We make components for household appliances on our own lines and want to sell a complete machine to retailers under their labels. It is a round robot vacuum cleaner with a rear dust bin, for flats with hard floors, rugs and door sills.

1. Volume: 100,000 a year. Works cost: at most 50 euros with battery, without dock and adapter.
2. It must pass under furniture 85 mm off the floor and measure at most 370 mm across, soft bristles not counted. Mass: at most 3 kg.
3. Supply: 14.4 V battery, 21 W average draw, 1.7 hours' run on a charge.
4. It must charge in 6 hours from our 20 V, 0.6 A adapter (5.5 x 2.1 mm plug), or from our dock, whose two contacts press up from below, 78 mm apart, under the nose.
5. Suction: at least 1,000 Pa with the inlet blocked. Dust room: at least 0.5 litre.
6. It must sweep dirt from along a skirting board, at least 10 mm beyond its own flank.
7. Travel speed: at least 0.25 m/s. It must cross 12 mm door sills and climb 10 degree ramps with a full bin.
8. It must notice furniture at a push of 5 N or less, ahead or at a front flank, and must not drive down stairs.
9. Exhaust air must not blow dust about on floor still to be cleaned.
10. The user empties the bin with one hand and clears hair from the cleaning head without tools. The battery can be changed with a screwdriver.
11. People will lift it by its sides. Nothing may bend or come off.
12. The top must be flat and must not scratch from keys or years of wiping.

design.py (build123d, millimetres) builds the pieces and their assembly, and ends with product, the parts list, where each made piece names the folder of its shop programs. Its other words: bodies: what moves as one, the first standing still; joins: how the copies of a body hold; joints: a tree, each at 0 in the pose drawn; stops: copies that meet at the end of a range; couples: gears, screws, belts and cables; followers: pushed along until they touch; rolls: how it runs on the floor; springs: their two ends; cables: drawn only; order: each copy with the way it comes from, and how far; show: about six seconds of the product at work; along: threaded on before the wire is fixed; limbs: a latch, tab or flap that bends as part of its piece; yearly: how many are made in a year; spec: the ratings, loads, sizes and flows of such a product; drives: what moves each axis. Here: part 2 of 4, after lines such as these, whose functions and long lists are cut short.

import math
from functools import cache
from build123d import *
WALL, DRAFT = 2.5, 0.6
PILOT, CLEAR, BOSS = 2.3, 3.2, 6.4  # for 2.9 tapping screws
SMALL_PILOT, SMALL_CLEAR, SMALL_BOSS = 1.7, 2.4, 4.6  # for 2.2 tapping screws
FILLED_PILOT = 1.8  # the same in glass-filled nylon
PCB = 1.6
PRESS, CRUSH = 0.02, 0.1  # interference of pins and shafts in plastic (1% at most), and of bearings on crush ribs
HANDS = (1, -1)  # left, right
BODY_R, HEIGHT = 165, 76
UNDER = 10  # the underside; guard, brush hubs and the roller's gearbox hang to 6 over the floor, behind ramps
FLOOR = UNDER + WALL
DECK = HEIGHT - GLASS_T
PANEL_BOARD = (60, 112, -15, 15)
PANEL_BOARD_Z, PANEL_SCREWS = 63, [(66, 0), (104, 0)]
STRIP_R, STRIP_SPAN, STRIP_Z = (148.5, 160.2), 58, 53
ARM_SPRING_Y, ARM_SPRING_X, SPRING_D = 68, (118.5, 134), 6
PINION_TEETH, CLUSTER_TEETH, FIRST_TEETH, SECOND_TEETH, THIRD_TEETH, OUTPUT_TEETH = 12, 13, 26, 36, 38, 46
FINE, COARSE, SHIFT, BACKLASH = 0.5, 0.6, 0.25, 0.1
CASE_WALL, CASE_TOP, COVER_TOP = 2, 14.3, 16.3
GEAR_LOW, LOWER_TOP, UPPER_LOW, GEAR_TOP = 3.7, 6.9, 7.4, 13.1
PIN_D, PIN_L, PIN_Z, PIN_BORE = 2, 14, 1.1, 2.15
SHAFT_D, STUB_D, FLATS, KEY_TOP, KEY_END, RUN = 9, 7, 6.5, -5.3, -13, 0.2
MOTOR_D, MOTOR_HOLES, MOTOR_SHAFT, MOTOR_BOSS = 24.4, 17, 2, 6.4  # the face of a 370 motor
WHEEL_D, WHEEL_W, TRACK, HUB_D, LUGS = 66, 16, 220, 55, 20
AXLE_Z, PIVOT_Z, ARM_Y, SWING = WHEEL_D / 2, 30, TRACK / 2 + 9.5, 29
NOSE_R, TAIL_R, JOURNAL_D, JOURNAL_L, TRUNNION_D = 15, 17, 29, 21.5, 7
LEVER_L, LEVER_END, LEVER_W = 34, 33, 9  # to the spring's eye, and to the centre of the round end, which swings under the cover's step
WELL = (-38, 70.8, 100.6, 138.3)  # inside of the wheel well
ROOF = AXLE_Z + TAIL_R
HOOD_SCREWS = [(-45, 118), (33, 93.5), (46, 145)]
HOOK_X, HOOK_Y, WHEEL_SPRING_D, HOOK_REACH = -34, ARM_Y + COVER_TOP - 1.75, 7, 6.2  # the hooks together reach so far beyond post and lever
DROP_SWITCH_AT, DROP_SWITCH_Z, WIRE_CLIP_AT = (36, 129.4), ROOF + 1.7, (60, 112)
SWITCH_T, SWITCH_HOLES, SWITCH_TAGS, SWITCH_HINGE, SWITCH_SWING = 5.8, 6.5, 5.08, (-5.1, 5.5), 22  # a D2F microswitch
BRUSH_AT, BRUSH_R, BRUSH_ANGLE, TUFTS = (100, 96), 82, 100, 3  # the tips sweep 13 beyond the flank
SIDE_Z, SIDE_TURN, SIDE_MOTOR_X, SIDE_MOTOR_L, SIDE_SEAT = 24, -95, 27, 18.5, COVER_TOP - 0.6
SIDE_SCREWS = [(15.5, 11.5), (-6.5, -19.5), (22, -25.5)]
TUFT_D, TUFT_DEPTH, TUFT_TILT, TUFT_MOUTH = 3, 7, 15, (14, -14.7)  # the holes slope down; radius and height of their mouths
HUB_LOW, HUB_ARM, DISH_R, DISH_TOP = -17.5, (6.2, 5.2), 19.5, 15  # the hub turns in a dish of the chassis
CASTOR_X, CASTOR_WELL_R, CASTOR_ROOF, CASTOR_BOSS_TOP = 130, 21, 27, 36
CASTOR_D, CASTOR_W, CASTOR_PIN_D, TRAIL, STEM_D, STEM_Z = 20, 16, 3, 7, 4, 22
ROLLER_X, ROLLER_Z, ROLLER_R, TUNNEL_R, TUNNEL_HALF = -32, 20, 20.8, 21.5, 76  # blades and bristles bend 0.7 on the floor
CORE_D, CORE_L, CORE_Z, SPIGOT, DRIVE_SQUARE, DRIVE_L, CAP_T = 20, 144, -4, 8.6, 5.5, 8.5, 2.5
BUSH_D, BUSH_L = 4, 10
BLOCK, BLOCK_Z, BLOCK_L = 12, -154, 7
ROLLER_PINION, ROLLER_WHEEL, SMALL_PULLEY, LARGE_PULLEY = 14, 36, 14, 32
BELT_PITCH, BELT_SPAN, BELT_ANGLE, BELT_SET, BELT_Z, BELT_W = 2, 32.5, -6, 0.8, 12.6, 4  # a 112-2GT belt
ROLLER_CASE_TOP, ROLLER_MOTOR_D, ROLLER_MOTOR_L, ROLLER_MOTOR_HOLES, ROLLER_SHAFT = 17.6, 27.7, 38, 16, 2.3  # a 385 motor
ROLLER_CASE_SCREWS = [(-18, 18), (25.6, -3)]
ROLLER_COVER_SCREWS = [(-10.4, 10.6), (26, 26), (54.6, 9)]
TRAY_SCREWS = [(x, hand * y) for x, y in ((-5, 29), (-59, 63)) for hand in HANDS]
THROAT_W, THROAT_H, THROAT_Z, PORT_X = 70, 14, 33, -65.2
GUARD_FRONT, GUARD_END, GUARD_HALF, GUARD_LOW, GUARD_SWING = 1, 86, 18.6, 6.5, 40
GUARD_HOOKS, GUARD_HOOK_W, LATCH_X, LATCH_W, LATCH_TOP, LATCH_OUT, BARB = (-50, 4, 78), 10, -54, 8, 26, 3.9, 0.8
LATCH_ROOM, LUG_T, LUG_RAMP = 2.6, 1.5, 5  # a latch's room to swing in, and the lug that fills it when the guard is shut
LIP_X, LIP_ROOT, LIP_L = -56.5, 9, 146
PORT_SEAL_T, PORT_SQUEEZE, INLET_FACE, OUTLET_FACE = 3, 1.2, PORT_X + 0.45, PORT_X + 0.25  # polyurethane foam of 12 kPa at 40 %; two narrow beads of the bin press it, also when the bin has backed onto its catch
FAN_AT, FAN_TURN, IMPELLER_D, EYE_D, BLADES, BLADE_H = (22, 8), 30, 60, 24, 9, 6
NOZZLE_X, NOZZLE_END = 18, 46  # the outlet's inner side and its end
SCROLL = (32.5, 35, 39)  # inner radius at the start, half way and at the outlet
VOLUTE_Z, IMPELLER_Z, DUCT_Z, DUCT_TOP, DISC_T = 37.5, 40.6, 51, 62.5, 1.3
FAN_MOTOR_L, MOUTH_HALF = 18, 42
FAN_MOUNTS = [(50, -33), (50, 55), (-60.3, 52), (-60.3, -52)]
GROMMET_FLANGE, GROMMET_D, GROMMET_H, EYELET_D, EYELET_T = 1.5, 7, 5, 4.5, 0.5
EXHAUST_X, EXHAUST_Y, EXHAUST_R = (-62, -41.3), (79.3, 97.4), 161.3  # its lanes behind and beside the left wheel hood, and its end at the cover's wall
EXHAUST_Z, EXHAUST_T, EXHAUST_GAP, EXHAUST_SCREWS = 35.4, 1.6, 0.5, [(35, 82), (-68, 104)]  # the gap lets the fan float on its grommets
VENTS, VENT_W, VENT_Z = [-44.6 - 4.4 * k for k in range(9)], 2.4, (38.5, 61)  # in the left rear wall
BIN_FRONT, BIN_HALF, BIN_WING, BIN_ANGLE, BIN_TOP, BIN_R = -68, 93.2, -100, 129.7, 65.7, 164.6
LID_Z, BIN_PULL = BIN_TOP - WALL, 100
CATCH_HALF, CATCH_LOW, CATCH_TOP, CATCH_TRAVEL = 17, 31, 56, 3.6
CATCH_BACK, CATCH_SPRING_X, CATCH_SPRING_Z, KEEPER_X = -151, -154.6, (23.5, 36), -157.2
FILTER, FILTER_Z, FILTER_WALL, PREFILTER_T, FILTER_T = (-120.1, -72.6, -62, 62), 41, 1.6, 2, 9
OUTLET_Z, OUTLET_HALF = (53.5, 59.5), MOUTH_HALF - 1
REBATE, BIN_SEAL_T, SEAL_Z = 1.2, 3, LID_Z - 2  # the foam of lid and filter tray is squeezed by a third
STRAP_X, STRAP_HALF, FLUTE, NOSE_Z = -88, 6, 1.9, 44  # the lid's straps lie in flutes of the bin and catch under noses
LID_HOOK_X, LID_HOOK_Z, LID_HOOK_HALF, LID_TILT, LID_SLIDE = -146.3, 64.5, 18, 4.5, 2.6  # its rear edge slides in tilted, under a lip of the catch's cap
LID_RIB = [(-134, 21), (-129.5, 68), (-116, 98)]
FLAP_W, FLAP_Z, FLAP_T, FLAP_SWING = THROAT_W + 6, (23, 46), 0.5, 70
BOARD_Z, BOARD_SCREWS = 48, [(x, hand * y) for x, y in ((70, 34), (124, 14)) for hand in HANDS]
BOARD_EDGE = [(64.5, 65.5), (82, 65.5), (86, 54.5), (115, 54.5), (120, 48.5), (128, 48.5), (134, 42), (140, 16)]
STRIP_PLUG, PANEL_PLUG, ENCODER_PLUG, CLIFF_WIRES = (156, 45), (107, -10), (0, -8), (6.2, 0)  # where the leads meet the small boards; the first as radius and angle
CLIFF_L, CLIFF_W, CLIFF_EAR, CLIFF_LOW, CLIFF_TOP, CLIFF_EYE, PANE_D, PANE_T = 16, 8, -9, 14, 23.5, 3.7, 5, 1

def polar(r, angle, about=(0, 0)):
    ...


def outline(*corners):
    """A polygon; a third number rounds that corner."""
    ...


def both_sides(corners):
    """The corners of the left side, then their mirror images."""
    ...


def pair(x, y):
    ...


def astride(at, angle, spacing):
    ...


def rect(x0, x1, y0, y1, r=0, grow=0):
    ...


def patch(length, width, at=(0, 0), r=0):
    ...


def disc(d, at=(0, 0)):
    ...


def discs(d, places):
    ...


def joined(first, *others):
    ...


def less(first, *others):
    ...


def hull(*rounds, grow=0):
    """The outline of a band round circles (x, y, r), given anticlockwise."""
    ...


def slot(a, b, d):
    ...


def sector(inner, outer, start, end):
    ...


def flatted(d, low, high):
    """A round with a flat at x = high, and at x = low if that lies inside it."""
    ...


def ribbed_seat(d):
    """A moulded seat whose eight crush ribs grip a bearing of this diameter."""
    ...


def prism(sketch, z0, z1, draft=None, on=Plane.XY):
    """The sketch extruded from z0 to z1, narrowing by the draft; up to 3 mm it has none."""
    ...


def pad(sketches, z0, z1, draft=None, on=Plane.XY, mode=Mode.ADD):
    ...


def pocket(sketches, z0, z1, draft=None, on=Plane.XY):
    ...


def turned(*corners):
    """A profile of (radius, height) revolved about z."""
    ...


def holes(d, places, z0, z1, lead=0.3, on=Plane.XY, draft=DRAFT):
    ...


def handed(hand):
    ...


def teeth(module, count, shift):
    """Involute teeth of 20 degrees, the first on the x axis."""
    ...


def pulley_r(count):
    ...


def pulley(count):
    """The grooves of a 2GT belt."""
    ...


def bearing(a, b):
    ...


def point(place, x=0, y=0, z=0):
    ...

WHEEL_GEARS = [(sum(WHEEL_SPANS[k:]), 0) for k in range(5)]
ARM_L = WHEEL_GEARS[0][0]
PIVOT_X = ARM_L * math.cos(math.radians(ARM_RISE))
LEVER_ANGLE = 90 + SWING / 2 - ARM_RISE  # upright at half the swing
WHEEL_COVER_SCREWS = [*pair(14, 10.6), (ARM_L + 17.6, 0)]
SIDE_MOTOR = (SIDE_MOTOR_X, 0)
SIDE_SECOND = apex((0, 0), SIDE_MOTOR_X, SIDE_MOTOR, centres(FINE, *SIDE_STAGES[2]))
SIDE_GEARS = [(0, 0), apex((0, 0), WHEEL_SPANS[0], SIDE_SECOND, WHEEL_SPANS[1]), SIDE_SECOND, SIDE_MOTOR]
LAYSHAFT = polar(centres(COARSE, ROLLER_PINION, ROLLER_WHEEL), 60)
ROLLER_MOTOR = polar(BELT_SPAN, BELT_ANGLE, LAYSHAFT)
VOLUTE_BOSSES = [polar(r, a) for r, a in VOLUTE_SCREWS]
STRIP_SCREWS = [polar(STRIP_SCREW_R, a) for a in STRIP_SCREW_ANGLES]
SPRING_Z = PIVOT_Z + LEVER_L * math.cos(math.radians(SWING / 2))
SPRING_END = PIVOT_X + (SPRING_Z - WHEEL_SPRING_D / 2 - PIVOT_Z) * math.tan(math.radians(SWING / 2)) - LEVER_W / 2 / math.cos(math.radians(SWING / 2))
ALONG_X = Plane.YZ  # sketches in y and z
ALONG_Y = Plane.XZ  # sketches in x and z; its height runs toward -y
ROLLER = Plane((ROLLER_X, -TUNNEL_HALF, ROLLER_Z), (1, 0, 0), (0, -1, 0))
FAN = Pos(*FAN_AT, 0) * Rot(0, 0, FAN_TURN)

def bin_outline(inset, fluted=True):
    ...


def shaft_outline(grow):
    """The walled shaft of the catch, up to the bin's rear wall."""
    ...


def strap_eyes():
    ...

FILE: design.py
def make_bin_lid():
    x0, x1, _, y1 = FILTER
    sides = lambda inset: [rect(STRAP_X - STRAP_HALF, STRAP_X + STRAP_HALF, hand * (BIN_HALF - inset), hand * (BIN_HALF - 0.1)) for hand in HANDS]
    with BuildPart() as p:
        pad([less(bin_outline(REBATE + 0.25), shaft_outline(2.2)), *sides(5)], LID_Z, BIN_TOP)
        pad(sides(FLUTE - 0.1), LID_Z, NOSE_Z - 3)  # straps, which a fingernail lifts off their noses
        add(strap_eyes(), mode=Mode.SUBTRACT)
        pad([patch(20, 1.5, at) for at in pair((x0 + x1) / 2, y1 - 3.1)], LID_Z, FILTER_Z + FILTER_WALL + PREFILTER_T + FILTER_T + 0.2)  # these hold the filter down
        # Ribs against the foam's push, over the filter and along the rear; step under the cap's lip
        pad([patch(1.5, 2 * y1 - 6, ((x0 + x1) / 2 + side * 9, 0)) for side in HANDS], LID_Z, LID_Z - 4.5)
        pad([slot((xa, hand * ya), (xb, hand * yb), 1.5) for hand in HANDS for (xa, ya), (xb, yb) in zip(LID_RIB, LID_RIB[1:])], LID_Z, LID_Z - 7)
        pocket(rect(CATCH_BACK, LID_HOOK_X + 0.5, -LID_HOOK_HALF - 0.5, LID_HOOK_HALF + 0.5), BIN_TOP, LID_HOOK_Z - 0.05)
        pad(rect(-141, -127, -22, 22, 5), LID_Z, LID_Z - 5)  # finger dish with a bar to lift by
        pocket([rect(a, a + 4.3, -20, 20, 2) for a in (-139, -133.3)], BIN_TOP, LID_Z - 3)
    return p.part


def make_lid_seal():
    """One gasket for the bin's ledge and the rim of the filter tray."""
    x0, x1, y0, y1 = FILTER
    with BuildPart() as p:
        pad(less(bin_outline(REBATE + 0.05), shaft_outline(2)), 0, BIN_SEAL_T)
        pocket([rect(x0 + 2, x1 - 3, y0 + 2, y1 - 2, 1), less(bin_outline(8, False), shaft_outline(7), rect(x0 - 4, 0, y0 - 4, y1 + 4, 3))], 0, BIN_SEAL_T)
    return p.part


def make_filter_seal():
    """Between the filter tray and the bin's front wall, round the outlet."""
    with BuildPart() as p:
        pad(rect(-OUTLET_HALF - 5, OUTLET_HALF + 5, OUTLET_Z[0] - 4.5, SEAL_Z - 0.4), 0, BIN_SEAL_T)
        pocket(rect(-OUTLET_HALF, OUTLET_HALF, OUTLET_Z[0], BIN_TOP, 1), 0, BIN_SEAL_T)
    return p.part


def make_bin_catch():
    """Its frame has z toward the rear and y up."""
    half, back, low = CATCH_HALF + 2, -CATCH_BACK, CATCH_SPRING_Z[1]
    drum = lambda r: prism(disc(2 * r), 0, 80, 0, Plane.ZX)
    tooth = outline((-KEEPER_X - 0.15, LID_Z - 2), (-KEEPER_X - 0.15, 69), (-KEEPER_X - 0.8, 69), (back, BIN_TOP - 0.2), (back, LID_Z - 2))
    with BuildPart() as p:
        add(prism(rect(-half, half, CATCH_LOW - 1, LID_Z, 1), 158.6, 163) & drum(161.7))
        pad(rect(-half + 0.3, half - 0.3, low, LID_Z, 1), 158.6, back)
        pad([rect(hand * 3.4, hand * 5, low - 3, low + 1) for hand in HANDS], 158.6, back)  # the spring sits between these
        add(prism(tooth, -12, 12, 0, Plane((0, 0, 0), (0, 0, 1), (-1, 0, 0))))
        pocket(rect(-15.5, 15.5, low + 2, CATCH_TOP - 1, 2), 163, back + 2)
        pocket(rect(-16.5, 16.5, CATCH_TOP + 1, LID_Z - 2, 1), back, 159)
    return p.part


def make_catch_cap():
    with BuildPart() as p:
        pad((shaft_outline(1.9) & disc(2 * (BIN_R - WALL - 0.1))).face(), LID_Z, BIN_TOP)
        pad(rect(CATCH_BACK, LID_HOOK_X, -LID_HOOK_HALF, LID_HOOK_HALF), LID_HOOK_Z, BIN_TOP)  # this lip holds the lid's rear edge down
        pocket(rect(KEEPER_X - 0.1, CATCH_BACK + 0.25, -12.25, 12.25), LID_Z, BIN_TOP)
    return p.part


def filter_tray_body():
    return prism(rect(*FILTER, 3), SEAL_Z, FILTER_Z)


def make_filter_tray():
    x0, x1, y0, y1 = FILTER
    with BuildPart() as p:
        add(filter_tray_body())
        pad(rect(x0 - 4, x0 + 1, 30, 31.6), SEAL_Z, FILTER_Z)  # a key: turned round, it stands on the bin's front wall
        pad([patch(16, 20, at, 3) for at in pair((x0 + x1) / 2, y1)], SEAL_Z, SEAL_Z - FILTER_WALL)  # tabs to pull it out by
        pocket(rect(*FILTER, 1.2, -FILTER_WALL), SEAL_Z, FILTER_Z + FILTER_WALL)
        pocket([patch(18.5, 17.5, ((x0 + x1) / 2 + side * 10.5, y), 1.5) for side in HANDS for y in range(-50, 51, 20)], FILTER_Z, FILTER_Z + FILTER_WALL)
        pocket(rect(x1 - 4, x1 + 2, -OUTLET_HALF, OUTLET_HALF), SEAL_Z, OUTLET_Z[0])
    return p.part


def make_prefilter():
    with BuildPart() as p:
        pad(rect(*FILTER, 2, -FILTER_WALL - 0.3), 0, PREFILTER_T)
    return p.part


def make_pleated_filter():  # the foam edging that seals it in the tray is left out
    x0, x1, y0, y1 = FILTER
    with BuildPart() as p:
        pad(rect(*FILTER, 1.2, -FILTER_WALL - 0.15), 0, FILTER_T, 0)
        pocket(rect(*FILTER, 0, -4), 0, FILTER_T, 0)
        pleats = [(y0 + 3.5 + 3.25 * k, 0.5 + 7.4 * (k % 2)) for k in range(37)]
        pad(outline(*pleats, *((y, z + 0.6) for y, z in reversed(pleats))), x0 + 3, x1 - 3, 0, ALONG_X)
    return p.part


def make_inlet_seal():
    with BuildPart() as p:
        pad(less(patch(THROAT_W + 10, THROAT_H + 9, (0, THROAT_Z), 6), patch(THROAT_W, THROAT_H, (0, THROAT_Z), 4)), 0, PORT_SEAL_T)
    return p.part


def make_inlet_flap():
    """Glued along its top edge inside the bin: 50 Pa of suction lift it, and it falls shut over the inlet when the fan stops."""
    with BuildPart() as p:
        pad(rect(-FLAP_W / 2, FLAP_W / 2, *FLAP_Z, 3), 0, FLAP_T)
    return p.part


def make_outlet_seal():
    with BuildPart() as p:
        pad(less(rect(-MOUTH_HALF - 5, MOUTH_HALF + 5, DUCT_Z - 2, BIN_TOP, 3), rect(-MOUTH_HALF, MOUTH_HALF, DUCT_Z + 2, DUCT_TOP - 1, 2)), 0, PORT_SEAL_T)
    return p.part


# ---- Gears
def make_motor_pinion():
    with BuildPart() as p:
        pad(teeth(FINE, PINION_TEETH, SHIFT), 0, 4.4, 0)
        pocket(disc(MOTOR_SHAFT - PRESS), 0, 4.4, 0)
    return p.part


def cluster(module, count, pinion_module, wheel_below):
    """A wheel with the next stage's pinion on it, cored to an even web."""
    face, step, end = (GEAR_LOW, LOWER_TOP, GEAR_TOP) if wheel_below else (GEAR_TOP, UPPER_LOW, GEAR_LOW)
    with BuildPart() as p:
        pad(teeth(module, count, -SHIFT), face, step, 0)
        pad(teeth(pinion_module, CLUSTER_TEETH, SHIFT), step, end, 0)
        pocket(less(disc(module * (count - 3) - 2.8), disc(5.4)), face, step + math.copysign(1.9, face - step), 5)
        holes(PIN_BORE, [(0, 0)], GEAR_LOW, GEAR_TOP, draft=0)
    return p.part


def make_first_gear():
    return cluster(FINE, FIRST_TEETH, FINE, True)


def make_second_gear():
    return cluster(FINE, SECOND_TEETH, COARSE, False)


def make_third_gear():
    return cluster(COARSE, THIRD_TEETH, COARSE, True)


def make_output_gear():
    r, stub = SHAFT_D / 2, STUB_D / 2
    with BuildPart() as p:
        pad(teeth(COARSE, OUTPUT_TEETH, -SHIFT), UPPER_LOW, GEAR_TOP, 0)
        pocket(less(disc(22.6), disc(10)), GEAR_TOP, UPPER_LOW + 2)
        add(turned((0, KEY_TOP), (r - 0.08, KEY_TOP), (r, CASE_WALL + RUN), (5.15, CASE_WALL + RUN), (5.22, UPPER_LOW), (4.9, UPPER_LOW), (4.9, CASE_TOP - RUN), (stub, CASE_TOP - RUN), (stub, COVER_TOP - 0.3), (stub - 0.3, COVER_TOP), (0, COVER_TOP)))
        pad(drive_key(0), KEY_TOP, KEY_END)
        pocket(disc(4.6), COVER_TOP, -2.5)
        holes(PILOT, [(0, 0)], KEY_END, KEY_END + 8.8)
    return p.part


def drive_key(play):
    return flatted(SHAFT_D - 0.4 + play, -(FLATS + play) / 2, (FLATS + play) / 2)


def motor_screws(at=(0, 0), angle=90, spacing=MOTOR_HOLES):
    return astride(at, angle, spacing)


def motor_terminals(d=MOTOR_D):
    return astride((0, 0), 0, 0.75 * d)


def gear_case(plan, output, pins):
    """Floor and wall, the bush of the output shaft and the seats of the gear pins."""
    pad(plan(0), 0, CASE_TOP)
    pocket(plan(-CASE_WALL), CASE_WALL, CASE_TOP, -DRAFT)
    pad(disc(13, output), 0, KEY_TOP + 0.3)
    pad(discs(4.6, pins), CASE_WALL, GEAR_LOW - RUN)
    holes(SHAFT_D + RUN, [output], CASE_WALL, KEY_TOP)
    holes(PIN_D - PRESS, pins, GEAR_LOW - RUN, PIN_Z)


def gear_cover(plan, output, pins):
    """A lid with the bush of the output's stub and the seats of the gear pins, which locate it."""
    pad(plan(0), CASE_TOP, COVER_TOP)
    pad(discs(4.6, pins), CASE_TOP, GEAR_TOP + RUN)
    holes(STUB_D + RUN, [output], CASE_TOP, COVER_TOP)
    holes(PIN_D + 0.05, pins, GEAR_TOP + RUN, PIN_Z + PIN_L + 0.2)


# ---- Wheel module
def arm_plan(grow):
    plan = hull((0, 0, NOSE_R), (ARM_L, 0, TAIL_R), grow=grow)
    return plan if grow else joined(plan, disc(5.6, WHEEL_COVER_SCREWS[2]))


def make_wheel_gear_case():
    with BuildPart() as p:
        gear_case(arm_plan, WHEEL_GEARS[0], WHEEL_GEARS[1:4])
        pad(disc(JOURNAL_D + 0.3), 0, -JOURNAL_L, 1)
        pocket(disc(MOTOR_D + 0.2), 0, -JOURNAL_L, -1)
        pad(discs(SMALL_BOSS + 0.4, WHEEL_COVER_SCREWS), CASE_WALL, CASE_TOP)
        pad([patch(1.4, 3, (x, y + math.copysign(2.5, y))) for x, y in WHEEL_COVER_SCREWS[:2]], CASE_WALL, CASE_TOP - 1)
        holes(FILLED_PILOT, WHEEL_COVER_SCREWS, CASE_TOP, CASE_WALL)
        pocket([disc(MOTOR_BOSS + 0.1), *discs(CLEAR, motor_screws())], 0, CASE_WALL)
    return p.part


def make_wheel_gear_cover(hand=1):
    eye, tip, end = polar(LEVER_L, LEVER_ANGLE), polar(LEVER_END, LEVER_ANGLE), WELL[3] - ARM_Y
    with BuildPart() as p:
        gear_cover(arm_plan, WHEEL_GEARS[0], WHEEL_GEARS[1:4])
        # Spring lever, and the trunnion that it swings on
        pad(slot((0, 0), tip, LEVER_W), CASE_TOP, COVER_TOP)
        pad(slot(polar(NOSE_R + 5.3, LEVER_ANGLE), tip, LEVER_W), CASE_TOP, CASE_TOP - 1.5)
        pad(hull((0, 0, 9), (*polar(NOSE_R - 0.5, LEVER_ANGLE), LEVER_W / 2 - 0.3)), COVER_TOP, COVER_TOP + 1.6)
        add(turned((0, COVER_TOP), (5, COVER_TOP), (5, end), (TRUNNION_D / 2, end), (TRUNNION_D / 2, end + 2.7), (TRUNNION_D / 2 - 0.3, end + 3), (0, end + 3)))
        pocket(disc(3.6), CASE_TOP, end + 1.2)
        pocket([disc(2.4, eye), *discs(SMALL_CLEAR, WHEEL_COVER_SCREWS)], CASE_TOP - 1.5, COVER_TOP, 0)
        handed(hand)
    return p.part


def make_right_wheel_gear_cover():
    return make_wheel_gear_cover(-1)


WHEEL_OUT = TRACK / 2 + WHEEL_W / 2 - ARM_Y  # the wheel's faces in the gearbox's frame
WHEEL_IN = WHEEL_OUT - WHEEL_W


def hub_keys():
    return [Rot(0, 0, 60 * k) * rect(HUB_D / 2 - 1.2, HUB_D / 2 + 1, -0.9, 0.9) for k in range(6)]


def make_wheel_hub():
    r, web = HUB_D / 2, KEY_END - 2
    with BuildPart() as p:
        add(turned((CLEAR / 2, web), (r - 4, web), (r - 2, WHEEL_IN), (r + 0.15, WHEEL_IN), (r - 0.15, WHEEL_OUT), (r - 1.75, WHEEL_OUT), (r - 2, KEY_END), (6.5, KEY_END), (6.4, KEY_TOP - 0.1), (CLEAR / 2, KEY_TOP - 0.1)))
        pad(hub_keys(), WHEEL_IN, WHEEL_OUT - 3)
        pad([Rot(0, 0, 60 * k + 30) * rect(6, r - 1, -0.7, 0.7) for k in range(6)], KEY_END, KEY_END + 5)
        pocket(drive_key(0.1), KEY_TOP, KEY_END)
    return p.part


def make_tyre():
    r, middle, step = WHEEL_D / 2, WHEEL_OUT - WHEEL_W / 2, 360 / LUGS
    bore = 0.975 * HUB_D / 2  # it is stretched over the hub
    with BuildPart() as p:
        add(turned((bore + 0.15, WHEEL_IN), (r - 2.1, WHEEL_IN), (r - 2, middle), (r - 2.1, WHEEL_OUT), (bore - 0.15, WHEEL_OUT)))
        for row, face in enumerate((WHEEL_IN, WHEEL_OUT)):
            pad([sector(r - 3, r, step * (k + row / 2), step * (k + row / 2 + 0.58)) for k in range(LUGS)], middle, face)
        pocket(hub_keys(), WHEEL_IN, WHEEL_OUT - 3)
    return p.part


def hood_saddles(hand=1):
    return [prism(disc(JOURNAL_D - 0.1, (PIVOT_X, PIVOT_Z)), -hand * 60, -hand * (WELL[2] + 1), 0, ALONG_Y), prism(disc(TRUNNION_D + RUN, (PIVOT_X, PIVOT_Z)), -hand * (WELL[3] - 1), -hand * 180, 0, ALONG_Y)]


def make_wheel_hood(hand=1, staked=True):
    x0, x1, y0, y1 = WELL
    top, lean = ROOF + WALL, math.radians(SWING / 2)
    arch = lambda wall: prism(disc(WHEEL_D + 3 + 2 * wall, (0, AXLE_Z)), -90, -130, 0, ALONG_Y) & prism(rect(x0, x1, y0, ARM_Y - 0.1, 0, wall), PIVOT_Z, 72)
    stop_x = PIVOT_X - (top - PIVOT_Z) * math.tan(lean) - LEVER_W / 2 / math.cos(lean)
    with BuildPart() as p:
        pad(rect(*WELL, 3, WALL), PIVOT_Z, top)
        add(arch(WALL))
        pad([slot((x, y), (min(max(x, x0), x1), min(max(y, y0), y1)), 8) for x, y in HOOD_SCREWS], PIVOT_Z, PIVOT_Z + WALL)
        pad(rect(HOOK_X - 5.8, HOOK_X - 0.3, HOOK_Y - 1.6, HOOK_Y + 1.6), ROOF + 1, SPRING_Z + 4)  # spring post
        add(prism(outline((HOOK_X - 2, ROOF + 1), (HOOK_X + 12, ROOF + 1), (HOOK_X + 12, top), (HOOK_X - 2, top + 6.5)), 0, -200, 0, ALONG_Y) & prism(patch(30, 2, (HOOK_X, HOOK_Y)), ROOF + 1, SPRING_Z))  # its gusset
        # The drop switch lies on two pegs, where the spring lever meets it in the last degrees of the drop
        pocket(patch(7, 13.3, (DROP_SWITCH_AT[0] + 1.75, DROP_SWITCH_AT[1])), top, DROP_SWITCH_Z)
        high = DROP_SWITCH_Z + SWITCH_T
        end = [(1.6, high), (1.3, high + 0.6), (0, high + 0.6)] if staked else [(0.86, high + 1.65), (0, high + 1.65)]
        add([Pos(*at) * turned((0, ROOF + 1), (0.97, ROOF + 1), (0.89, high), *end) for at in astride(DROP_SWITCH_AT, 90, SWITCH_HOLES)])
        pad([patch(6, 1.6, (WIRE_CLIP_AT[0], WIRE_CLIP_AT[1] + side * 2.4)) for side in HANDS], ROOF + 1, top + 6)  # clip of its wires
        pocket(rect(*WELL, 1), PIVOT_Z, ROOF)
        add([arch(0), *hood_saddles()], mode=Mode.SUBTRACT)
        pocket(rect(stop_x, 68, HOOK_Y - 2.5, HOOK_Y + 2.5), ROOF, top)  # the slot's end stops the lever
        holes(CLEAR, HOOD_SCREWS, PIVOT_Z + WALL, PIVOT_Z, 0)
        pocket(disc(2, (HOOK_X - 2.8, SPRING_Z)), 2 - HOOK_Y, -2 - HOOK_Y, 0, ALONG_Y)
        handed(hand)
    return p.part


def make_right_wheel_hood():
    return make_wheel_hood(-1)


# ---- Side brush drive
SIDE_MOTOR_SCREWS = motor_screws(SIDE_MOTOR, bearing(SIDE_MOTOR, SIDE_SECOND) + 90)


def side_plan(grow):
    return hull((0, 0, TAIL_R), (*SIDE_SCREWS[1], 4.6), (*SIDE_GEARS[1], 14.6), (*SIDE_SCREWS[2], 4.6), (*SIDE_SECOND, 12.2), (*SIDE_MOTOR, 14.2), grow=grow)


def make_side_gear_case(hand=1):
    with BuildPart() as p:
        gear_case(side_plan, SIDE_GEARS[0], SIDE_GEARS[1:3])
        pad(discs(6.2, SIDE_SCREWS), CASE_WALL, CASE_TOP)
        holes(CLEAR, SIDE_SCREWS, CASE_TOP, 0)
        handed(hand)
    return p.part


def make_right_side_gear_case():
    return make_side_gear_case(-1)


def make_side_gear_cover(hand=1):
    with BuildPart() as p:
        gear_cover(side_plan, SIDE_GEARS[0], SIDE_GEARS[1:3])
        pocket([disc(MOTOR_BOSS + 0.1, SIDE_MOTOR), *discs(CLEAR, SIDE_MOTOR_SCREWS + SIDE_SCREWS)], CASE_TOP, COVER_TOP)
        pocket(discs(6, SIDE_SCREWS), COVER_TOP, SIDE_SEAT)
        handed(hand)
    return p.part


def make_right_side_gear_cover():
    return make_side_gear_cover(-1)


TUFT_TURNS = [Rot(0, 0, 360 * k / TUFTS) for k in range(TUFTS)]
TUFT_HOLE = Plane((TUFT_MOUTH[0], 0, TUFT_MOUTH[1]), (0, 1, 0), (math.cos(math.radians(TUFT_TILT)), 0, -math.sin(math.radians(TUFT_TILT))))  # at the mouth, looking out
HUB_PARTING = point(TUFT_HOLE.location, 0, HUB_ARM[1] / 2)[2]

def make_brush_hub(drilled=True):
    """Its arms are bevelled below and the screw's head lies sunk, so that it rides over a door strip."""
    seat, half, high = KEY_END - 1.6, HUB_ARM[0] / 2, HUB_ARM[1] / 2
    section = outline((half, high), (-half, high), (-half, 2.2 - high), (2.2 - half, -high), (half - 2.2, -high), (half, 2.2 - high))
    with BuildPart() as p:
        add(turned((3.3, HUB_LOW), (5.6, HUB_LOW), (6.5, seat), (6.55, HUB_PARTING), (6.4, KEY_TOP - 0.1), (CLEAR / 2, KEY_TOP - 0.1), (CLEAR / 2, seat), (3.25, seat)))
        add([turn * prism(section, 0, 4.5 - TUFT_MOUTH[0], 0, TUFT_HOLE) for turn in TUFT_TURNS])
        pocket(drive_key(0.1), KEY_TOP, KEY_END)
        if drilled:
            hole = TUFT_HOLE * turned((0, -TUFT_DEPTH - 0.9), (TUFT_D / 2, -TUFT_DEPTH), (TUFT_D / 2, 1), (0, 1))
            add([turn * hole for turn in TUFT_TURNS], mode=Mode.SUBTRACT)
    return p.part


def make_tuft():
    """A bundle of bristles in the hub's frame. Free, they run straight on to 9 under the floor; they are drawn as the floor bends them up."""
    (r0, z0), slope = TUFT_MOUTH, math.tan(math.radians(TUFT_TILT))
    reach = BRUSH_R - r0
    lift = 0.42 - SIDE_Z - z0 + reach * slope
    height = lambda u: z0 - u * reach * slope + lift * u * u * (3 - u) / 2
    with BuildPart() as p:
        pad(disc(TUFT_D + 0.1), -TUFT_DEPTH, 2, 0, TUFT_HOLE)
        for k in range(-2, 3):
            loft([ALONG_X.offset(r0 + u * (reach - 0.1 * k * k)) * patch(0.45 + 1.35 * u, 1.6 - 0.8 * u, (k * (0.5 + 2.5 * u), height(u))) for u in (0.01, 0.33, 0.67, 1)])
    return p.part


# ---- Castor
def make_castor_fork():
    top, axle, cheek = CASTOR_ROOF - 1, (-TRAIL, CASTOR_D / 2), CASTOR_W / 2 + 0.35
    with BuildPart() as p:
        add(turned((0, STEM_Z), (4.2, STEM_Z), (4.3, top - 2), (17.6, top - 2), (17.8, 14), (19.8, 14), (19.6, top, 1.5), (4.5, top), (4.5, CASTOR_ROOF), (0, CASTOR_ROOF)))
        side = outline((-15, top - 1), (-15, 14), (-11.5, 4, 4), (1.5, 4, 4), (15, 12), (15, top - 1))  # the cheeks are ramps that lift the roller onto a step
        add([prism(rect(-16, 16, hand * cheek, hand * (cheek + 3)), 3, top - 1, -0.55) & prism(side, -15, 15, 0, ALONG_Y) for hand in HANDS])
        holes(STEM_D - 2 * PRESS, [(0, 0)], STEM_Z, CASTOR_ROOF, draft=0)
        pocket(disc(CASTOR_PIN_D - PRESS, axle), -15, 15, 0, ALONG_Y)
    return p.part


def make_castor_roller():
    r, half, bore = CASTOR_D / 2, CASTOR_W / 2, CASTOR_PIN_D / 2 + 0.1
    with BuildPart() as p:
        with BuildSketch(Plane.XZ):
            with BuildLine():
                ThreePointArc((r - 2, -half), (r, 0), (r - 2, half))
                Polyline((r - 2, half), (bore + 0.3, half), (bore, half - 0.3), (bore, -half), (r - 2, -half))
            make_face()
        revolve(axis=Axis.Z)
        add([turned((3.6, side * half), (6.2, side * half), (6.1, side * 1.2), (3.7, side * 1.2)) for side in HANDS], mode=Mode.SUBTRACT)
    return p.part


STEM_L, STEM_GROOVE = CASTOR_BOSS_TOP + 2.6 - STEM_Z, CASTOR_BOSS_TOP + 0.2 - STEM_Z


def make_castor_stem():
    r = STEM_D / 2
    with BuildPart() as p:
        add(turned((0, -1.4), (3.4, -1.4, 0.3), (3.4, 0), (r, 0), (r, STEM_GROOVE), (1.6, STEM_GROOVE), (1.6, STEM_GROOVE + 0.65), (r, STEM_GROOVE + 0.65), (r, STEM_L - 0.4), (r - 0.4, STEM_L), (0, STEM_L)))  # groove of a DIN 6799 3.2 clip
    return p.part


# ---- Roller unit
def tunnel_section(r):
    """The tunnel's arch in the roller's frame, down to the chassis floor."""
    low, foot = FLOOR - ROLLER_Z, polar(r, 2)
    arc = Edge.make_three_point_arc(foot, (0, r), (-foot[0], foot[1]))
    return Face(Wire([arc, *Wire.make_polygon([(-foot[0], foot[1]), (-r - 0.3, low), (r + 0.3, low), foot], close=False).edges()]))


def tunnel(r, end):
    return prism(tunnel_section(r), 0, -2 * TUNNEL_HALF - 10, 0, ROLLER) & prism(rect(-80, 20, -90, end), FLOOR, 60)


def throat_bore():
    return prism(patch(THROAT_W + 0.3, THROAT_H + 0.3, (0, THROAT_Z), 4), PORT_X - 1, ROLLER_X - 2, DRAFT, ALONG_X)


def make_roller_tray():
    half, end = THROAT_W / 2 + WALL + 0.3, BLOCK_L - BLOCK_Z - TUNNEL_HALF
    with BuildPart() as p:
        add(tunnel(TUNNEL_R + WALL, TUNNEL_HALF + WALL))
        # Throat with the flange of its seal, and the pocket of the roller's bearing block
        pad(rect(PORT_X + 1, ROLLER_X, -half, half), FLOOR, THROAT_Z + THROAT_H / 2 + WALL)
        pad(rect(PORT_X + 0.2, PORT_X + 2.6, -42, 42), FLOOR, 46)
        pad(rect(ROLLER_X - 8.4, ROLLER_X + 8.4, TUNNEL_HALF, end + 2.5), FLOOR, ROLLER_Z + BLOCK / 2 + WALL)
        pad(discs(BOSS + 0.6, TRAY_SCREWS), FLOOR, FLOOR + 9.5)
        for x, y in ROLLER_CASE_SCREWS:
            add(prism(patch(5, 10, (ROLLER_X + x, 4 - TUNNEL_HALF)), FLOOR, ROLLER_Z + y + 2.3) & prism(rect(-80, 20, -TUNNEL_HALF, 0), FLOOR, 60, 0) - prism(rect(-80, ROLLER_X - TUNNEL_R - 1, -90, 0), FLOOR, 60))
        add([tunnel(TUNNEL_R, TUNNEL_HALF), throat_bore()], mode=Mode.SUBTRACT)
        pocket(rect(PORT_X + 2.6, ROLLER_X - TUNNEL_R - WALL - 0.2, WALL - half, half - WALL), FLOOR, THROAT_Z - THROAT_H / 2 - WALL)
        pocket(rect(ROLLER_X - BLOCK / 2 - 0.2, ROLLER_X + BLOCK / 2 + 0.2, TUNNEL_HALF - 2, end + 0.3), FLOOR, ROLLER_Z + BLOCK / 2)
        holes(PILOT, TRAY_SCREWS, FLOOR, FLOOR + 8)
        holes(SMALL_PILOT, ROLLER_CASE_SCREWS, 0, -7, on=ROLLER)
    return p.part


def roller_plan(grow):
    plan = hull((0, 0, 14), (*ROLLER_MOTOR, 14), (*LAYSHAFT, 14.2), grow=grow)
    return plan if grow else joined(plan, *discs(6, ROLLER_COVER_SCREWS))


ROLLER_MOTOR_SCREWS = motor_screws(ROLLER_MOTOR, BELT_ANGLE + 90, ROLLER_MOTOR_HOLES)


def make_roller_gear_case():
    with BuildPart() as p:
        pad([tunnel_section(TUNNEL_R + WALL), disc(8, ROLLER_CASE_SCREWS[0])], 0, CASE_WALL)
        pad(roller_plan(0), 0, ROLLER_CASE_TOP)
        pocket(roller_plan(-CASE_WALL), CASE_WALL, ROLLER_CASE_TOP, -DRAFT)
        pad([disc(19.8), disc(5.6, LAYSHAFT)], CASE_WALL, 6.3, 2)
        pad(discs(SMALL_BOSS + 0.2, ROLLER_COVER_SCREWS), CASE_WALL, ROLLER_CASE_TOP)
        # Seats of a 688 bearing and of the pulley's pin, each behind a tapered lead-in
        for seat, mouth, floor in ((ribbed_seat(16), disc(16.2), 1.2), (disc(PIN_D - PRESS, LAYSHAFT), disc(PIN_D - PRESS, LAYSHAFT), 0.9)):
            pocket(seat, floor, floor + 2.8)
            pocket(mouth, floor + 2.8, 6.3, -4)
        pocket(disc(13), 0, CASE_WALL, -5)
        holes(FILLED_PILOT, ROLLER_COVER_SCREWS, ROLLER_CASE_TOP, CASE_WALL)
        pocket(discs(SMALL_CLEAR, ROLLER_CASE_SCREWS), 0, CASE_WALL)
        # The motor slides in slots, to take the belt and to tension it
        pocket([slot(*astride(at, BELT_ANGLE, 2 * BELT_SET), d) for d, at in zip((10.1, 2.7, 2.7), (ROLLER_MOTOR, *ROLLER_MOTOR_SCREWS))], 0, CASE_WALL)
    return p.part


def make_roller_gear_cover():
    with BuildPart() as p:
        pad(roller_plan(0), ROLLER_CASE_TOP, ROLLER_CASE_TOP + CASE_WALL)
        pad(disc(5, LAYSHAFT), ROLLER_CASE_TOP + 2.8, ROLLER_CASE_TOP - 0.5, 0)
        holes(4 + RUN, [(0, 0)], ROLLER_CASE_TOP, ROLLER_CASE_TOP + CASE_WALL)
        holes(PIN_D + 0.05, [LAYSHAFT], ROLLER_CASE_TOP - 0.5, ROLLER_CASE_TOP + 1.5)
        holes(SMALL_CLEAR, ROLLER_COVER_SCREWS, ROLLER_CASE_TOP + CASE_WALL, ROLLER_CASE_TOP, 0)
    return p.part


def make_roller_gear():
    with BuildPart() as p:
        pad(teeth(COARSE, ROLLER_WHEEL, -SHIFT), 6.8, 10.8, 0)
        pocket(less(disc(16.8), disc(5.6)), 10.8, 8.8)
        add(turned((0, 0), (3.7, 0), (4.02, 0.3), (4.02, 6.2), (5, 6.2), (5, 6.8), (2.7, 6.8), (2.6, ROLLER_CASE_TOP - RUN), (2, ROLLER_CASE_TOP - RUN), (2, ROLLER_CASE_TOP + CASE_WALL), (0, ROLLER_CASE_TOP + CASE_WALL)))
        pad(patch(DRIVE_SQUARE, DRIVE_SQUARE, r=0.5), 0, -DRIVE_L)
        pocket(disc(2.6), -DRIVE_L, 15)
    return p.part


def make_roller_pulley():
    with BuildPart() as p:
        pad(teeth(COARSE, ROLLER_PINION, SHIFT), 6.5, 11.4, 0)
        pad(disc(2 * pulley_r(LARGE_PULLEY) + 2.6), 11.4, BELT_Z - 0.2)
        pad(pulley(LARGE_PULLEY), BELT_Z - 0.2, BELT_Z + BELT_W + 0.3, 0)
        pocket(less(disc(15.4), disc(BUSH_D + 3.4)), BELT_Z + BELT_W + 0.3, 13.2)
        holes(BUSH_D - 2 * PRESS, [(0, 0)], 6.5, BELT_Z + BELT_W + 0.3, draft=0)
    return p.part


def make_motor_pulley():
    with BuildPart() as p:
        pad(pulley(SMALL_PULLEY), BELT_Z - 2, BELT_Z + BELT_W, 0)
        pad(disc(2 * pulley_r(SMALL_PULLEY) + 2.6), BELT_Z + BELT_W, BELT_Z + BELT_W + 0.8)
        pocket(disc(ROLLER_SHAFT - PRESS), BELT_Z - 2, BELT_Z + BELT_W + 0.8, 0)
    return p.part


def make_belt():  # its teeth are left out
    band = lambda grow: hull((*LAYSHAFT, pulley_r(LARGE_PULLEY)), (*ROLLER_MOTOR, pulley_r(SMALL_PULLEY)), grow=grow)
    with BuildPart() as p:
        pad(less(band(0.65), band(0.01)), BELT_Z, BELT_Z + BELT_W - 0.1, 0)
    return p.part


def strip_foot(play):
    """The foot of a blade or bristle strip, as corners of its left side."""
    return [(6 - play, 2 + play), (7.8 + play, 2 + play), (7.8 + play, 0.8 + play)]


def core_section():
    channel = outline(*both_sides([*strip_foot(0.1), (CORE_D, 0.9)]))
    return less(disc(CORE_D), patch(SPIGOT, SPIGOT, r=1), *(Rot(0, 0, 90 * k) * channel for k in range(4)))


def make_roller_core():  # its rows of blades and bristles are straight
    with BuildPart() as p:
        pad(core_section(), 0, CORE_L, 0)
    return p.part


BLADE_SECTION = both_sides([*strip_foot(0), (11, 0.8), (ROLLER_R - 0.1, 0.4)])


def make_roller_blade():
    with BuildPart() as p:
        pad(outline(*BLADE_SECTION), 0, CORE_L, 0)
    return p.part


def make_bristle_strip():
    with BuildPart() as p:
        pad(outline(*both_sides([*strip_foot(0), (10.5, 0.8), (ROLLER_R - 0.2, 2.2)])), 0, CORE_L, 0)
        pocket([outline((11, z - 0.2), (ROLLER_R, z - 0.8), (ROLLER_R, z + 0.8), (11, z + 0.2)) for z in range(6, CORE_L, 6)], -3, 3, 0, ALONG_Y)
    return p.part


def end_cap():
    """A flange with the square spigot that is cemented into the roller's core."""
    pad(disc(CORE_D - 0.6), 0, CAP_T)
    pad(patch(SPIGOT - 0.04, SPIGOT - 0.04, r=1.05), 0, -10)


def make_drive_cap():
    with BuildPart() as p:
        end_cap()
        socket = patch(DRIVE_SQUARE + 0.35, DRIVE_SQUARE + 0.35, r=0.4)  # it drives over 5 mm; the play lets the roller tilt out by its other end
        pocket(socket, CAP_T - 2, -8.4)
        pocket(socket, CAP_T - 2, CAP_T, -15)
    return p.part


def make_idler_cap():
    with BuildPart() as p:
        end_cap()
        add(turned((0, CAP_T), (3.4, CAP_T), (3.3, 5.6), (2.2, 6.2), (2.2, 7), (0, 7)))
        holes(3 - PRESS, [(0, 0)], 7, 1.5, 0.2, draft=0)
        pocket(patch(5, 5, r=0.6), -10, 0)
    return p.part


def make_felt_washer():
    with BuildPart() as p:
        pad(less(disc(CORE_D - 1), disc(9)), 0, 1)
    return p.part


def make_bearing_block():
    with BuildPart() as p:
        pad(patch(BLOCK, BLOCK, r=1.5), 0, BLOCK_L)
        pocket(ribbed_seat(7), 1, 4)  # seat of a 683 bearing
        pocket(disc(7.2), 1, 0, -15)
        pocket(disc(5.4), 4, BLOCK_L - 1.2)
    return p.part


GUARD_CATCH = FLOOR + 0.05
LATCH_GAP = [(0, UNDER - WALL), (0.15, LATCH_TOP - 1.8, 0.8), (1.85, LATCH_TOP - 1.8, 0.8), (2.1, UNDER - WALL)]  # between the legs, outward from the guard's end


def at_guard_ends(corners, width):
    return [prism(outline(*((hand * (GUARD_END + c[0]), *c[1:]) for c in corners)), LATCH_X - width / 2, LATCH_X + width / 2, 0, ALONG_X) for hand in HANDS]


def make_roller_guard():
    """Three hooks hold its front edge. Two hairpin latches with square barbs hold its rear, one beside the bearing block; a squeeze of 3 N on their ends frees them."""
    low, front, rear, catch = UNDER - WALL, GUARD_FRONT, PORT_X + 0.4, GUARD_CATCH
    fore, aft, edge = ROLLER_X + GUARD_HALF, ROLLER_X - GUARD_HALF, UNDER - 1
    window, leg = (-73.8, 75.5), LATCH_OUT - 0.1
    latch = [(-1.9, low), (-1.9, UNDER), (-1.7, LATCH_TOP, 2.5), (leg - 0.15, LATCH_TOP, 2.5), (leg, catch + 3), (LATCH_OUT + BARB, catch + 0.6), (LATCH_OUT + BARB, catch), (leg, catch), (leg - 0.1, low), *LATCH_GAP[::-1]]
    hook = outline((front - 3, edge), (front, edge), (front + 0.05, catch), (front + 2, catch), (front + 2, catch + 1.2), (front + 1.2, catch + 2), (front - 2.9, catch + 2))
    back = LATCH_X - LATCH_W / 2
    lug = outline((back + 1, UNDER), (back - LATCH_ROOM + 0.3, UNDER), (back - LATCH_ROOM + 0.3, FLOOR), (back + 1, FLOOR + LUG_RAMP))
    with BuildPart() as p:
        pad(outline((front, -75.6), (front, GUARD_END), (rear, GUARD_END, 1.5), (rear, -GUARD_END, 1.5), (ROLLER_X - 15.5, -GUARD_END, 1.5), (ROLLER_X - 15.5, -75.6)), low, UNDER)
        pocket(rect(aft, fore, *window), low, UNDER)
        # Ramps at the front edge and on both sides of the mouth; the rear one holds the lip
        pocket(outline((front, edge), (front, low), (front - 3, low)), -GUARD_END, GUARD_END, 0, ALONG_Y)
        pocket(outline((fore, edge), (fore + 2.4, low), (aft - 2.4, low), (aft, edge)), -window[1], -window[0], 0, ALONG_Y)
        pad([outline((fore + 2.4, low), (fore + 4, GUARD_LOW), (fore + 5, GUARD_LOW), (fore + 8, low)), outline((aft - 2.4, low), (aft - 4, GUARD_LOW), (LIP_X - 2, GUARD_LOW), (LIP_X - 5, low))], -75, 75, 0, ALONG_Y)
        pocket(patch(1.5, LIP_L, (LIP_X, 0)), GUARD_LOW, LIP_ROOT)
        pad([patch(2, 6, (ROLLER_X + side * 3.5, 81.5)) for side in HANDS], UNDER, ROLLER_Z - BLOCK / 2)  # these hold the bearing block up
        add([prism(hook, -y - GUARD_HOOK_W / 2, -y + GUARD_HOOK_W / 2, 0, ALONG_Y) & prism(patch(20, GUARD_HOOK_W, (front, y)), edge, catch + 3) for y in GUARD_HOOKS])
        sides = prism(patch(LATCH_W, 200, (LATCH_X, 0)), edge, LATCH_TOP + 1) + prism(patch(LATCH_W, 200, (LATCH_X, 0)), edge, low)
        add([end & sides for end in at_guard_ends(latch, LATCH_W + 2)])
        # Ramped lugs behind the latches push the guard forward as it shuts, and keep its hooks home against the floor's drag
        add([prism(lug, -GUARD_END, GUARD_END, 0, ALONG_Y) & prism(patch(20, LUG_T, at), UNDER, FLOOR + LUG_RAMP + 1) for at in pair(back, GUARD_END - 0.2 - LUG_T / 2)])
    return p.part


LIP_SECTION = [(-0.9, 0), (-0.9, -3.2), (1.8, -8.5), (2.5, -8.2), (0.9, -3.2), (0.9, 0)]


def make_guard_lip():
    with BuildPart() as p:
        pad(outline(*LIP_SECTION), 0, LIP_L, 0)
    return p.part


# ---- Fan, about its own axis
def scroll(grow):
    """Two half circles that widen anticlockwise, and the outlet that leaves them toward +y."""
    a, b, c = (r + grow for r in SCROLL)
    spiral = [Edge.make_three_point_arc((a, 0), ((a - b) / 2, (a + b) / 2), (-b, 0)), Edge.make_three_point_arc((-b, 0), ((c - b) / 2, -(b + c) / 2), (c, 0))]
    return joined(Face(Wire([*spiral, Edge.make_line((c, 0), (a, 0))])), rect(NOZZLE_X - grow, c, 0, NOZZLE_END + (0 if grow else 4)))


def make_volute():
    floor = VOLUTE_Z + WALL
    with BuildPart() as p:
        pad([scroll(2), *discs(BOSS, VOLUTE_BOSSES)], VOLUTE_Z, DUCT_Z)
        pocket(scroll(0), floor, DUCT_Z, -DRAFT)
        holes(PILOT, VOLUTE_BOSSES, DUCT_Z, floor)
        pocket(disc(MOTOR_BOSS + 0.1), VOLUTE_Z, floor)
        holes(CLEAR, motor_screws(), floor, VOLUTE_Z, 1.8)  # for ISO 10642 M3
        pocket([disc(3, polar(MOTOR_D / 2 + 2.3, 60 * k)) for k in range(6)], VOLUTE_Z, floor)  # these bleed air along the motor's can
    return p.part


def make_impeller():
    r, eye = IMPELLER_D / 2, EYE_D / 2
    blade = [(eye + 1.3, 0), (21, -29), (r - 0.3, -50)]  # radius and angle, swept back
    faces = [Edge.make_three_point_arc(*(polar(at, a + side * math.degrees(1 / at)) for at, a in blade)) for side in HANDS]
    section = Face(Wire([*faces, *(Edge.make_line(faces[0] @ end, faces[1] @ end) for end in (0, 1))]))
    with BuildPart() as p:
        add(turned((0, 0), (r, 0), (r, DISC_T), (5, DISC_T), (3, 3), (2.8, 6.4), (0, 6.4)))
        pad([Rot(0, 0, 360 * k / BLADES) * section for k in range(BLADES)], DISC_T, DISC_T + BLADE_H, 1.5)
        pocket(disc(MOTOR_SHAFT - PRESS), 0, 6.4, 0)
    return p.part


def make_impeller_shroud():
    r, eye = IMPELLER_D / 2, EYE_D / 2
    with BuildPart() as p:
        add(turned((eye, -1), (eye + 1.1, -1), (eye + 1.1, 0), (r, 0), (r, DISC_T), (eye + DISC_T, DISC_T), (eye + DISC_T, 2.7), (eye + 0.1, 2.7)))  # its spigot centres it between the blades
    return p.part


def duct_plan(grow):
    body = hull((-45, 10 - MOUTH_HALF, 10), (*FAN_AT, 17), (-45, MOUTH_HALF - 10, 10), grow=grow)
    return joined(body, rect(PORT_X + (1 if grow else -2), -45, -MOUTH_HALF - grow, MOUTH_HALF + grow))


def duct_flange():
    return rect(PORT_X + 0.1, PORT_X + WALL, -MOUTH_HALF - 5, MOUTH_HALF + 5)


def make_fan_duct():
    floor = DUCT_Z + 2
    bosses = [point(FAN, *at)[:2] for at in VOLUTE_BOSSES]
    roots = [FAN_AT, FAN_AT, *pair(-52, 36)]
    with BuildPart() as p:
        pad([FAN * scroll(2), *discs(7.4, bosses), *(slot(a, b, GROMMET_D + 4) for a, b in zip(FAN_MOUNTS, roots))], DUCT_Z, floor)
        pad([duct_plan(2), duct_flange()], DUCT_Z, DUCT_TOP)
        pad(duct_flange(), DUCT_Z, DUCT_Z - 2.5)
        pocket(duct_plan(0), floor, DUCT_TOP, -DRAFT)
        holes(EYE_D - 0.5, [FAN_AT], floor, DUCT_Z, 1)
        pocket(discs(CLEAR, bosses) + discs(GROMMET_D, FAN_MOUNTS), DUCT_Z, floor)
    return p.part


def make_duct_lid():
    with BuildPart() as p:
        pad(duct_plan(2), DUCT_TOP, DUCT_TOP + 2)
        pad(duct_flange(), DUCT_TOP, BIN_TOP)
        pad((duct_plan(-0.1) & rect(-55, 60, -60, 60)).face().cut(duct_plan(-1.3), rect(-70, -44, -MOUTH_HALF + 1.3, MOUTH_HALF - 1.3)).faces().sort_by(SortBy.AREA)[-1], DUCT_TOP, DUCT_TOP - 1.2)  # locating lip
    return p.part


def exhaust_plan(inset, start, reach=EXHAUST_R):
    """From so far along the fan's outlet, round the left wheel hood, to the vents."""
    wall, slope = 2 + EXHAUST_GAP + EXHAUST_T + 0.3 - inset, math.tan(math.radians(FAN_TURN))
    (xa, ya, _), (xb, yb, _) = point(FAN, NOZZLE_X - wall, start), point(FAN, SCROLL[2] + wall, start)
    x0, x1, y0, y1 = EXHAUST_X[0] + inset, EXHAUST_X[1] - inset, EXHAUST_Y[0] + inset, EXHAUST_Y[1] - inset
    flare = VENTS[-1] - VENT_W / 2 - 3 + inset
    corners = [(xa, ya), (xa - (y0 - ya) * slope, y0, 4 + inset), (x0, y0, 14 - inset), (x0, 122 + inset, 4 + inset), (flare, 131 + inset, 4 - inset), (flare, 180), (x1, 180),
               (x1, y1, 1 + inset), (xb - (y1 - yb) * slope, y1, 14 - inset), (xb, yb)]
    return (outline(*corners) & disc(2 * reach)).face()


def make_exhaust_duct():
    """It leads the fan's air out of the left rear wall, behind the wheels; the next lane on that side may still be dusty. Its near end is open at the top, and takes the fan's outlet."""
    with BuildPart() as p:
        pad(exhaust_plan(0, NOZZLE_END - 5), EXHAUST_Z, DUCT_TOP)
        pad([slot(at, (at[0] + way * 10, at[1]), 8) for at, way in zip(EXHAUST_SCREWS, (-1, 1))], EXHAUST_Z, EXHAUST_Z + WALL)
        pocket(exhaust_plan(EXHAUST_T + 0.3, NOZZLE_END - 7, BODY_R), EXHAUST_Z + EXHAUST_T, DUCT_TOP, -DRAFT)
        holes(CLEAR, EXHAUST_SCREWS, EXHAUST_Z + WALL, EXHAUST_Z, 0)
    return p.part


def make_exhaust_lid():
    start = NOZZLE_END + EXHAUST_GAP
    with BuildPart() as p:
        pad(exhaust_plan(0.2, start), DUCT_TOP, DUCT_TOP + EXHAUST_T)
        pad(FAN * rect(NOZZLE_X - 2 - EXHAUST_GAP, SCROLL[2] + 2 + EXHAUST_GAP, start, start + EXHAUST_T), DUCT_TOP, DUCT_Z)  # it shuts the duct over the fan's outlet, and locates the lid
    return p.part


# ---- Boards
def board(sketch, places, d):
    with BuildPart() as p:
        pad(sketch, 0, PCB)
        pocket(discs(d, places), 0, PCB)
    return p.part


def make_main_board():
    return board(outline(*both_sides([(*c, 2) for c in BOARD_EDGE])), BOARD_SCREWS, CLEAR)


def make_panel_board():
    return board(rect(*PANEL_BOARD, 2), PANEL_SCREWS, SMALL_CLEAR)


def make_sensor_strip():
    return board(sector(*STRIP_R, -STRIP_SPAN, STRIP_SPAN), [(x, -y) for x, y in STRIP_SCREWS], SMALL_CLEAR)  # it is fitted face down


def make_cliff_board():
    return board(outline(*both_sides([(CLIFF_WIRES[0] + 2.1, CLIFF_L / 2, 1.5), (-6, CLIFF_L / 2, 3), (CLIFF_EAR - 3.4, 3, 2)])), [(CLIFF_EAR, 0)], SMALL_CLEAR)


def make_encoder_board():
    return board(less(disc(MOTOR_D), disc(4)), motor_terminals(), 2)


# ---- Springs; each is a tube of its fitted length, the wheel spring without the hooks that sit in the post's and the lever's eyes
def coil(outer, wire, length):
    with BuildPart() as p:
        pad(less(disc(outer), disc(outer - 2 * wire)), 0, length, 0)
    return p.part


WHEEL_SPRING = (WHEEL_SPRING_D, 0.8, round(SPRING_END - HOOK_X, 1))  # outer diameter, wire and fitted length
BUMPER_SPRING = (SPRING_D, 0.5, ARM_SPRING_X[1] - ARM_SPRING_X[0])
CATCH_SPRING = (SPRING_D, 0.5, CATCH_SPRING_Z[1] - CATCH_SPRING_Z[0])
TOUCH_SPRING = (5, 0.3, round(DECK - PANEL_BOARD_Z - PCB, 1))


def make_wheel_spring():
    return coil(*WHEEL_SPRING)


def make_bumper_spring():
    return coil(*BUMPER_SPRING)


def make_catch_spring():
    return coil(*CATCH_SPRING)


def make_touch_spring():
    return coil(*TOUCH_SPRING)


# ---- Bought parts
def revolved(*corners):
    with BuildPart() as p:
        add(turned(*corners))
    return p.part


def make_screw(d, length, head, high, tapping=False):
    """A pan head with a cross recess."""
    r = d / 2
    tip = [(0.1 * d, -length), (r, 0.8 * d - length)] if tapping else [(0.39 * d, -length), (r, 0.12 * d - length)]
    with BuildPart() as p:
        add(turned((0, -length), *tip, (r, 0), (head / 2, 0), (head / 2, 0.55 * high), (0.32 * head, high), (0, high)))
        pocket([patch(0.55 * head, 0.13 * head), patch(0.13 * head, 0.55 * head)], high, 0.45 * high, 0)
    return p.part


def make_tapping_screw(d, length):
    return make_screw(d, length, 1.9 * d, 0.83 * d, True)


def make_countersunk_screw():
    with BuildPart() as p:
        add(turned((0, -6), (1.2, -6), (1.5, -5.7), (1.5, -1.86), (3.36, 0), (0, 0)))
        pocket(outline(*(polar(1.15, 60 * k) for k in range(6))), 0, -1.3)
    return p.part


def make_flat_tapping_screw():
    with BuildPart() as p:
        add(turned((0, -9.5), (0.3, -9.5), (1.45, -7.2), (1.45, -1.4), (2.75, -0.1), (0, -0.1)))
        pocket([patch(3, 0.7), patch(0.7, 3)], 0, -1.2, 0)
    return p.part


def make_dowel(d, length):  # the knurls of the castor axle and the idler pin are left out
    return revolved((0, 0), (0.4 * d, 0), (d / 2, 0.1 * d), (d / 2, length - 0.1 * d), (0.4 * d, length), (0, length))


def make_ring(bore, outside, width):
    return revolved((bore / 2, 0), (outside / 2, 0), (outside / 2, width), (bore / 2, width))


def make_clip():
    with BuildPart() as p:
        pad(less(disc(7), disc(3.2), outline((0, 1.3), (4, 1.6), (4, -1.6), (0, -1.3))), 0, 0.6)
    return p.part


def make_motor_can(d, length, spacing, screw, boss, shaft, terminal=3):
    """A can motor without its rotor: its face at z = 0, the can below."""
    with BuildPart() as p:
        add(turned((shaft / 2 + 0.05, -length), (d / 2, -length, 0.8), (d / 2, 0, 0.8), (boss / 2, 0), (boss / 2, 1.7), (shaft / 2 + 0.05, 1.7)))
        for width, high in ((2.6, 1.4), (1.8, terminal)):
            pad([patch(0.5, width, at) for at in motor_terminals(d)], -length, -length - high, 0)
        holes(screw, motor_screws(spacing=spacing), 0, -4, 0, draft=0)
    return p.part


def make_motor_rotor(d, tail, tip):
    """The rotor as its shaft."""
    return revolved((0, -tail), (d / 2, -tail), (d / 2, tip - 0.2), (d / 2 - 0.2, tip), (0, tip))  # the straight knurl that bites 0.05 into the hub is left out


def make_rocker_switch():
    with BuildPart() as p:
        pad(patch(19, 12.7), 0, -11, 0)
        pad(patch(21, 15, r=1), 0, 2)
        pad(outline((-8.3, 2), (8.3, 2), (8.3, 5.1), (0, 3.1), (-8.3, 2.2)), -5, 5, 0, ALONG_Y)
        pad([patch(0.8, 4.8, (x, 0)) for x in (-3.5, 3.5)], -11, -17.1, 0)
        pad([outline((x * 9.4, -2.05), (x * 10.1, -2.05), (x * 9.4, -6)) for x in HANDS], -3, 3, 0, ALONG_Y)  # its snap springs
    return p.part


def make_jack():
    return revolved((0, -13), (3.25, -13), (3.25, -8), (4, -8), (4, 0), (5, 0), (5, 2, 0.5), (2.9, 2), (2.9, -7), (1, -7), (1, 0.5, 0.6), (0, 0.5))


def make_jack_nut():
    with BuildPart() as p:
        pad(less(outline(*(polar(7.5, 60 * k + 30) for k in range(6))), disc(8)), 0, 4, 0)
    return p.part


def make_drop_switch():
    half = SWITCH_T / 2
    with BuildPart() as p:
        pad(less(rect(-6.4, 6.4, -1.5, 5), *discs(2, astride((0, 0), 0, SWITCH_HOLES))), -half, half, 0)
        pad([patch(0.4, 3.5, (k * SWITCH_TAGS, -3.25)) for k in (-1, 0, 1)], -0.45, 0.45, 0)
        for side in HANDS:
            pad(less(patch(2, 1.8, SWITCH_HINGE), disc(0.85, SWITCH_HINGE)), side * 1.6, side * 2, 0)
    return p.part


def make_drop_lever():
    """The switch's lever with its rounded tip, about its hinge."""
    with BuildPart() as p:
        pad(disc(0.8), -2, 2, 0)
        pad([rect(0, 8.8, 0, 0.3), Pos(10, 0.3) * sector(1.1, 1.4, -5, 185)], -1.5, 1.5, 0)
    return p.part


def make_light_barrier():
    with BuildPart() as p:
        pad(patch(6.4, 13), 0, -10.5, 0)
        pocket(patch(7, 5), -2.5, -10.5, 0)
    return p.part


def make_grommet():
    bore, waist, rim, top = EYELET_D / 2, GROMMET_D / 2, GROMMET_D / 2 + 1.2, GROMMET_H - GROMMET_FLANGE
    return revolved((bore, 0), (rim, 0), (rim, GROMMET_FLANGE), (waist, GROMMET_FLANGE), (waist, top), (rim, top), (rim, GROMMET_H), (bore, GROMMET_H))  # drawn squeezed from 5.6 high


def make_eyelet():
    """It takes the screw's force past the grommet."""
    return revolved((1.55, 0), (EYELET_D / 2, 0), (EYELET_D / 2, GROMMET_H), (4.25, GROMMET_H), (4.25, GROMMET_H + EYELET_T), (1.55, GROMMET_H + EYELET_T))
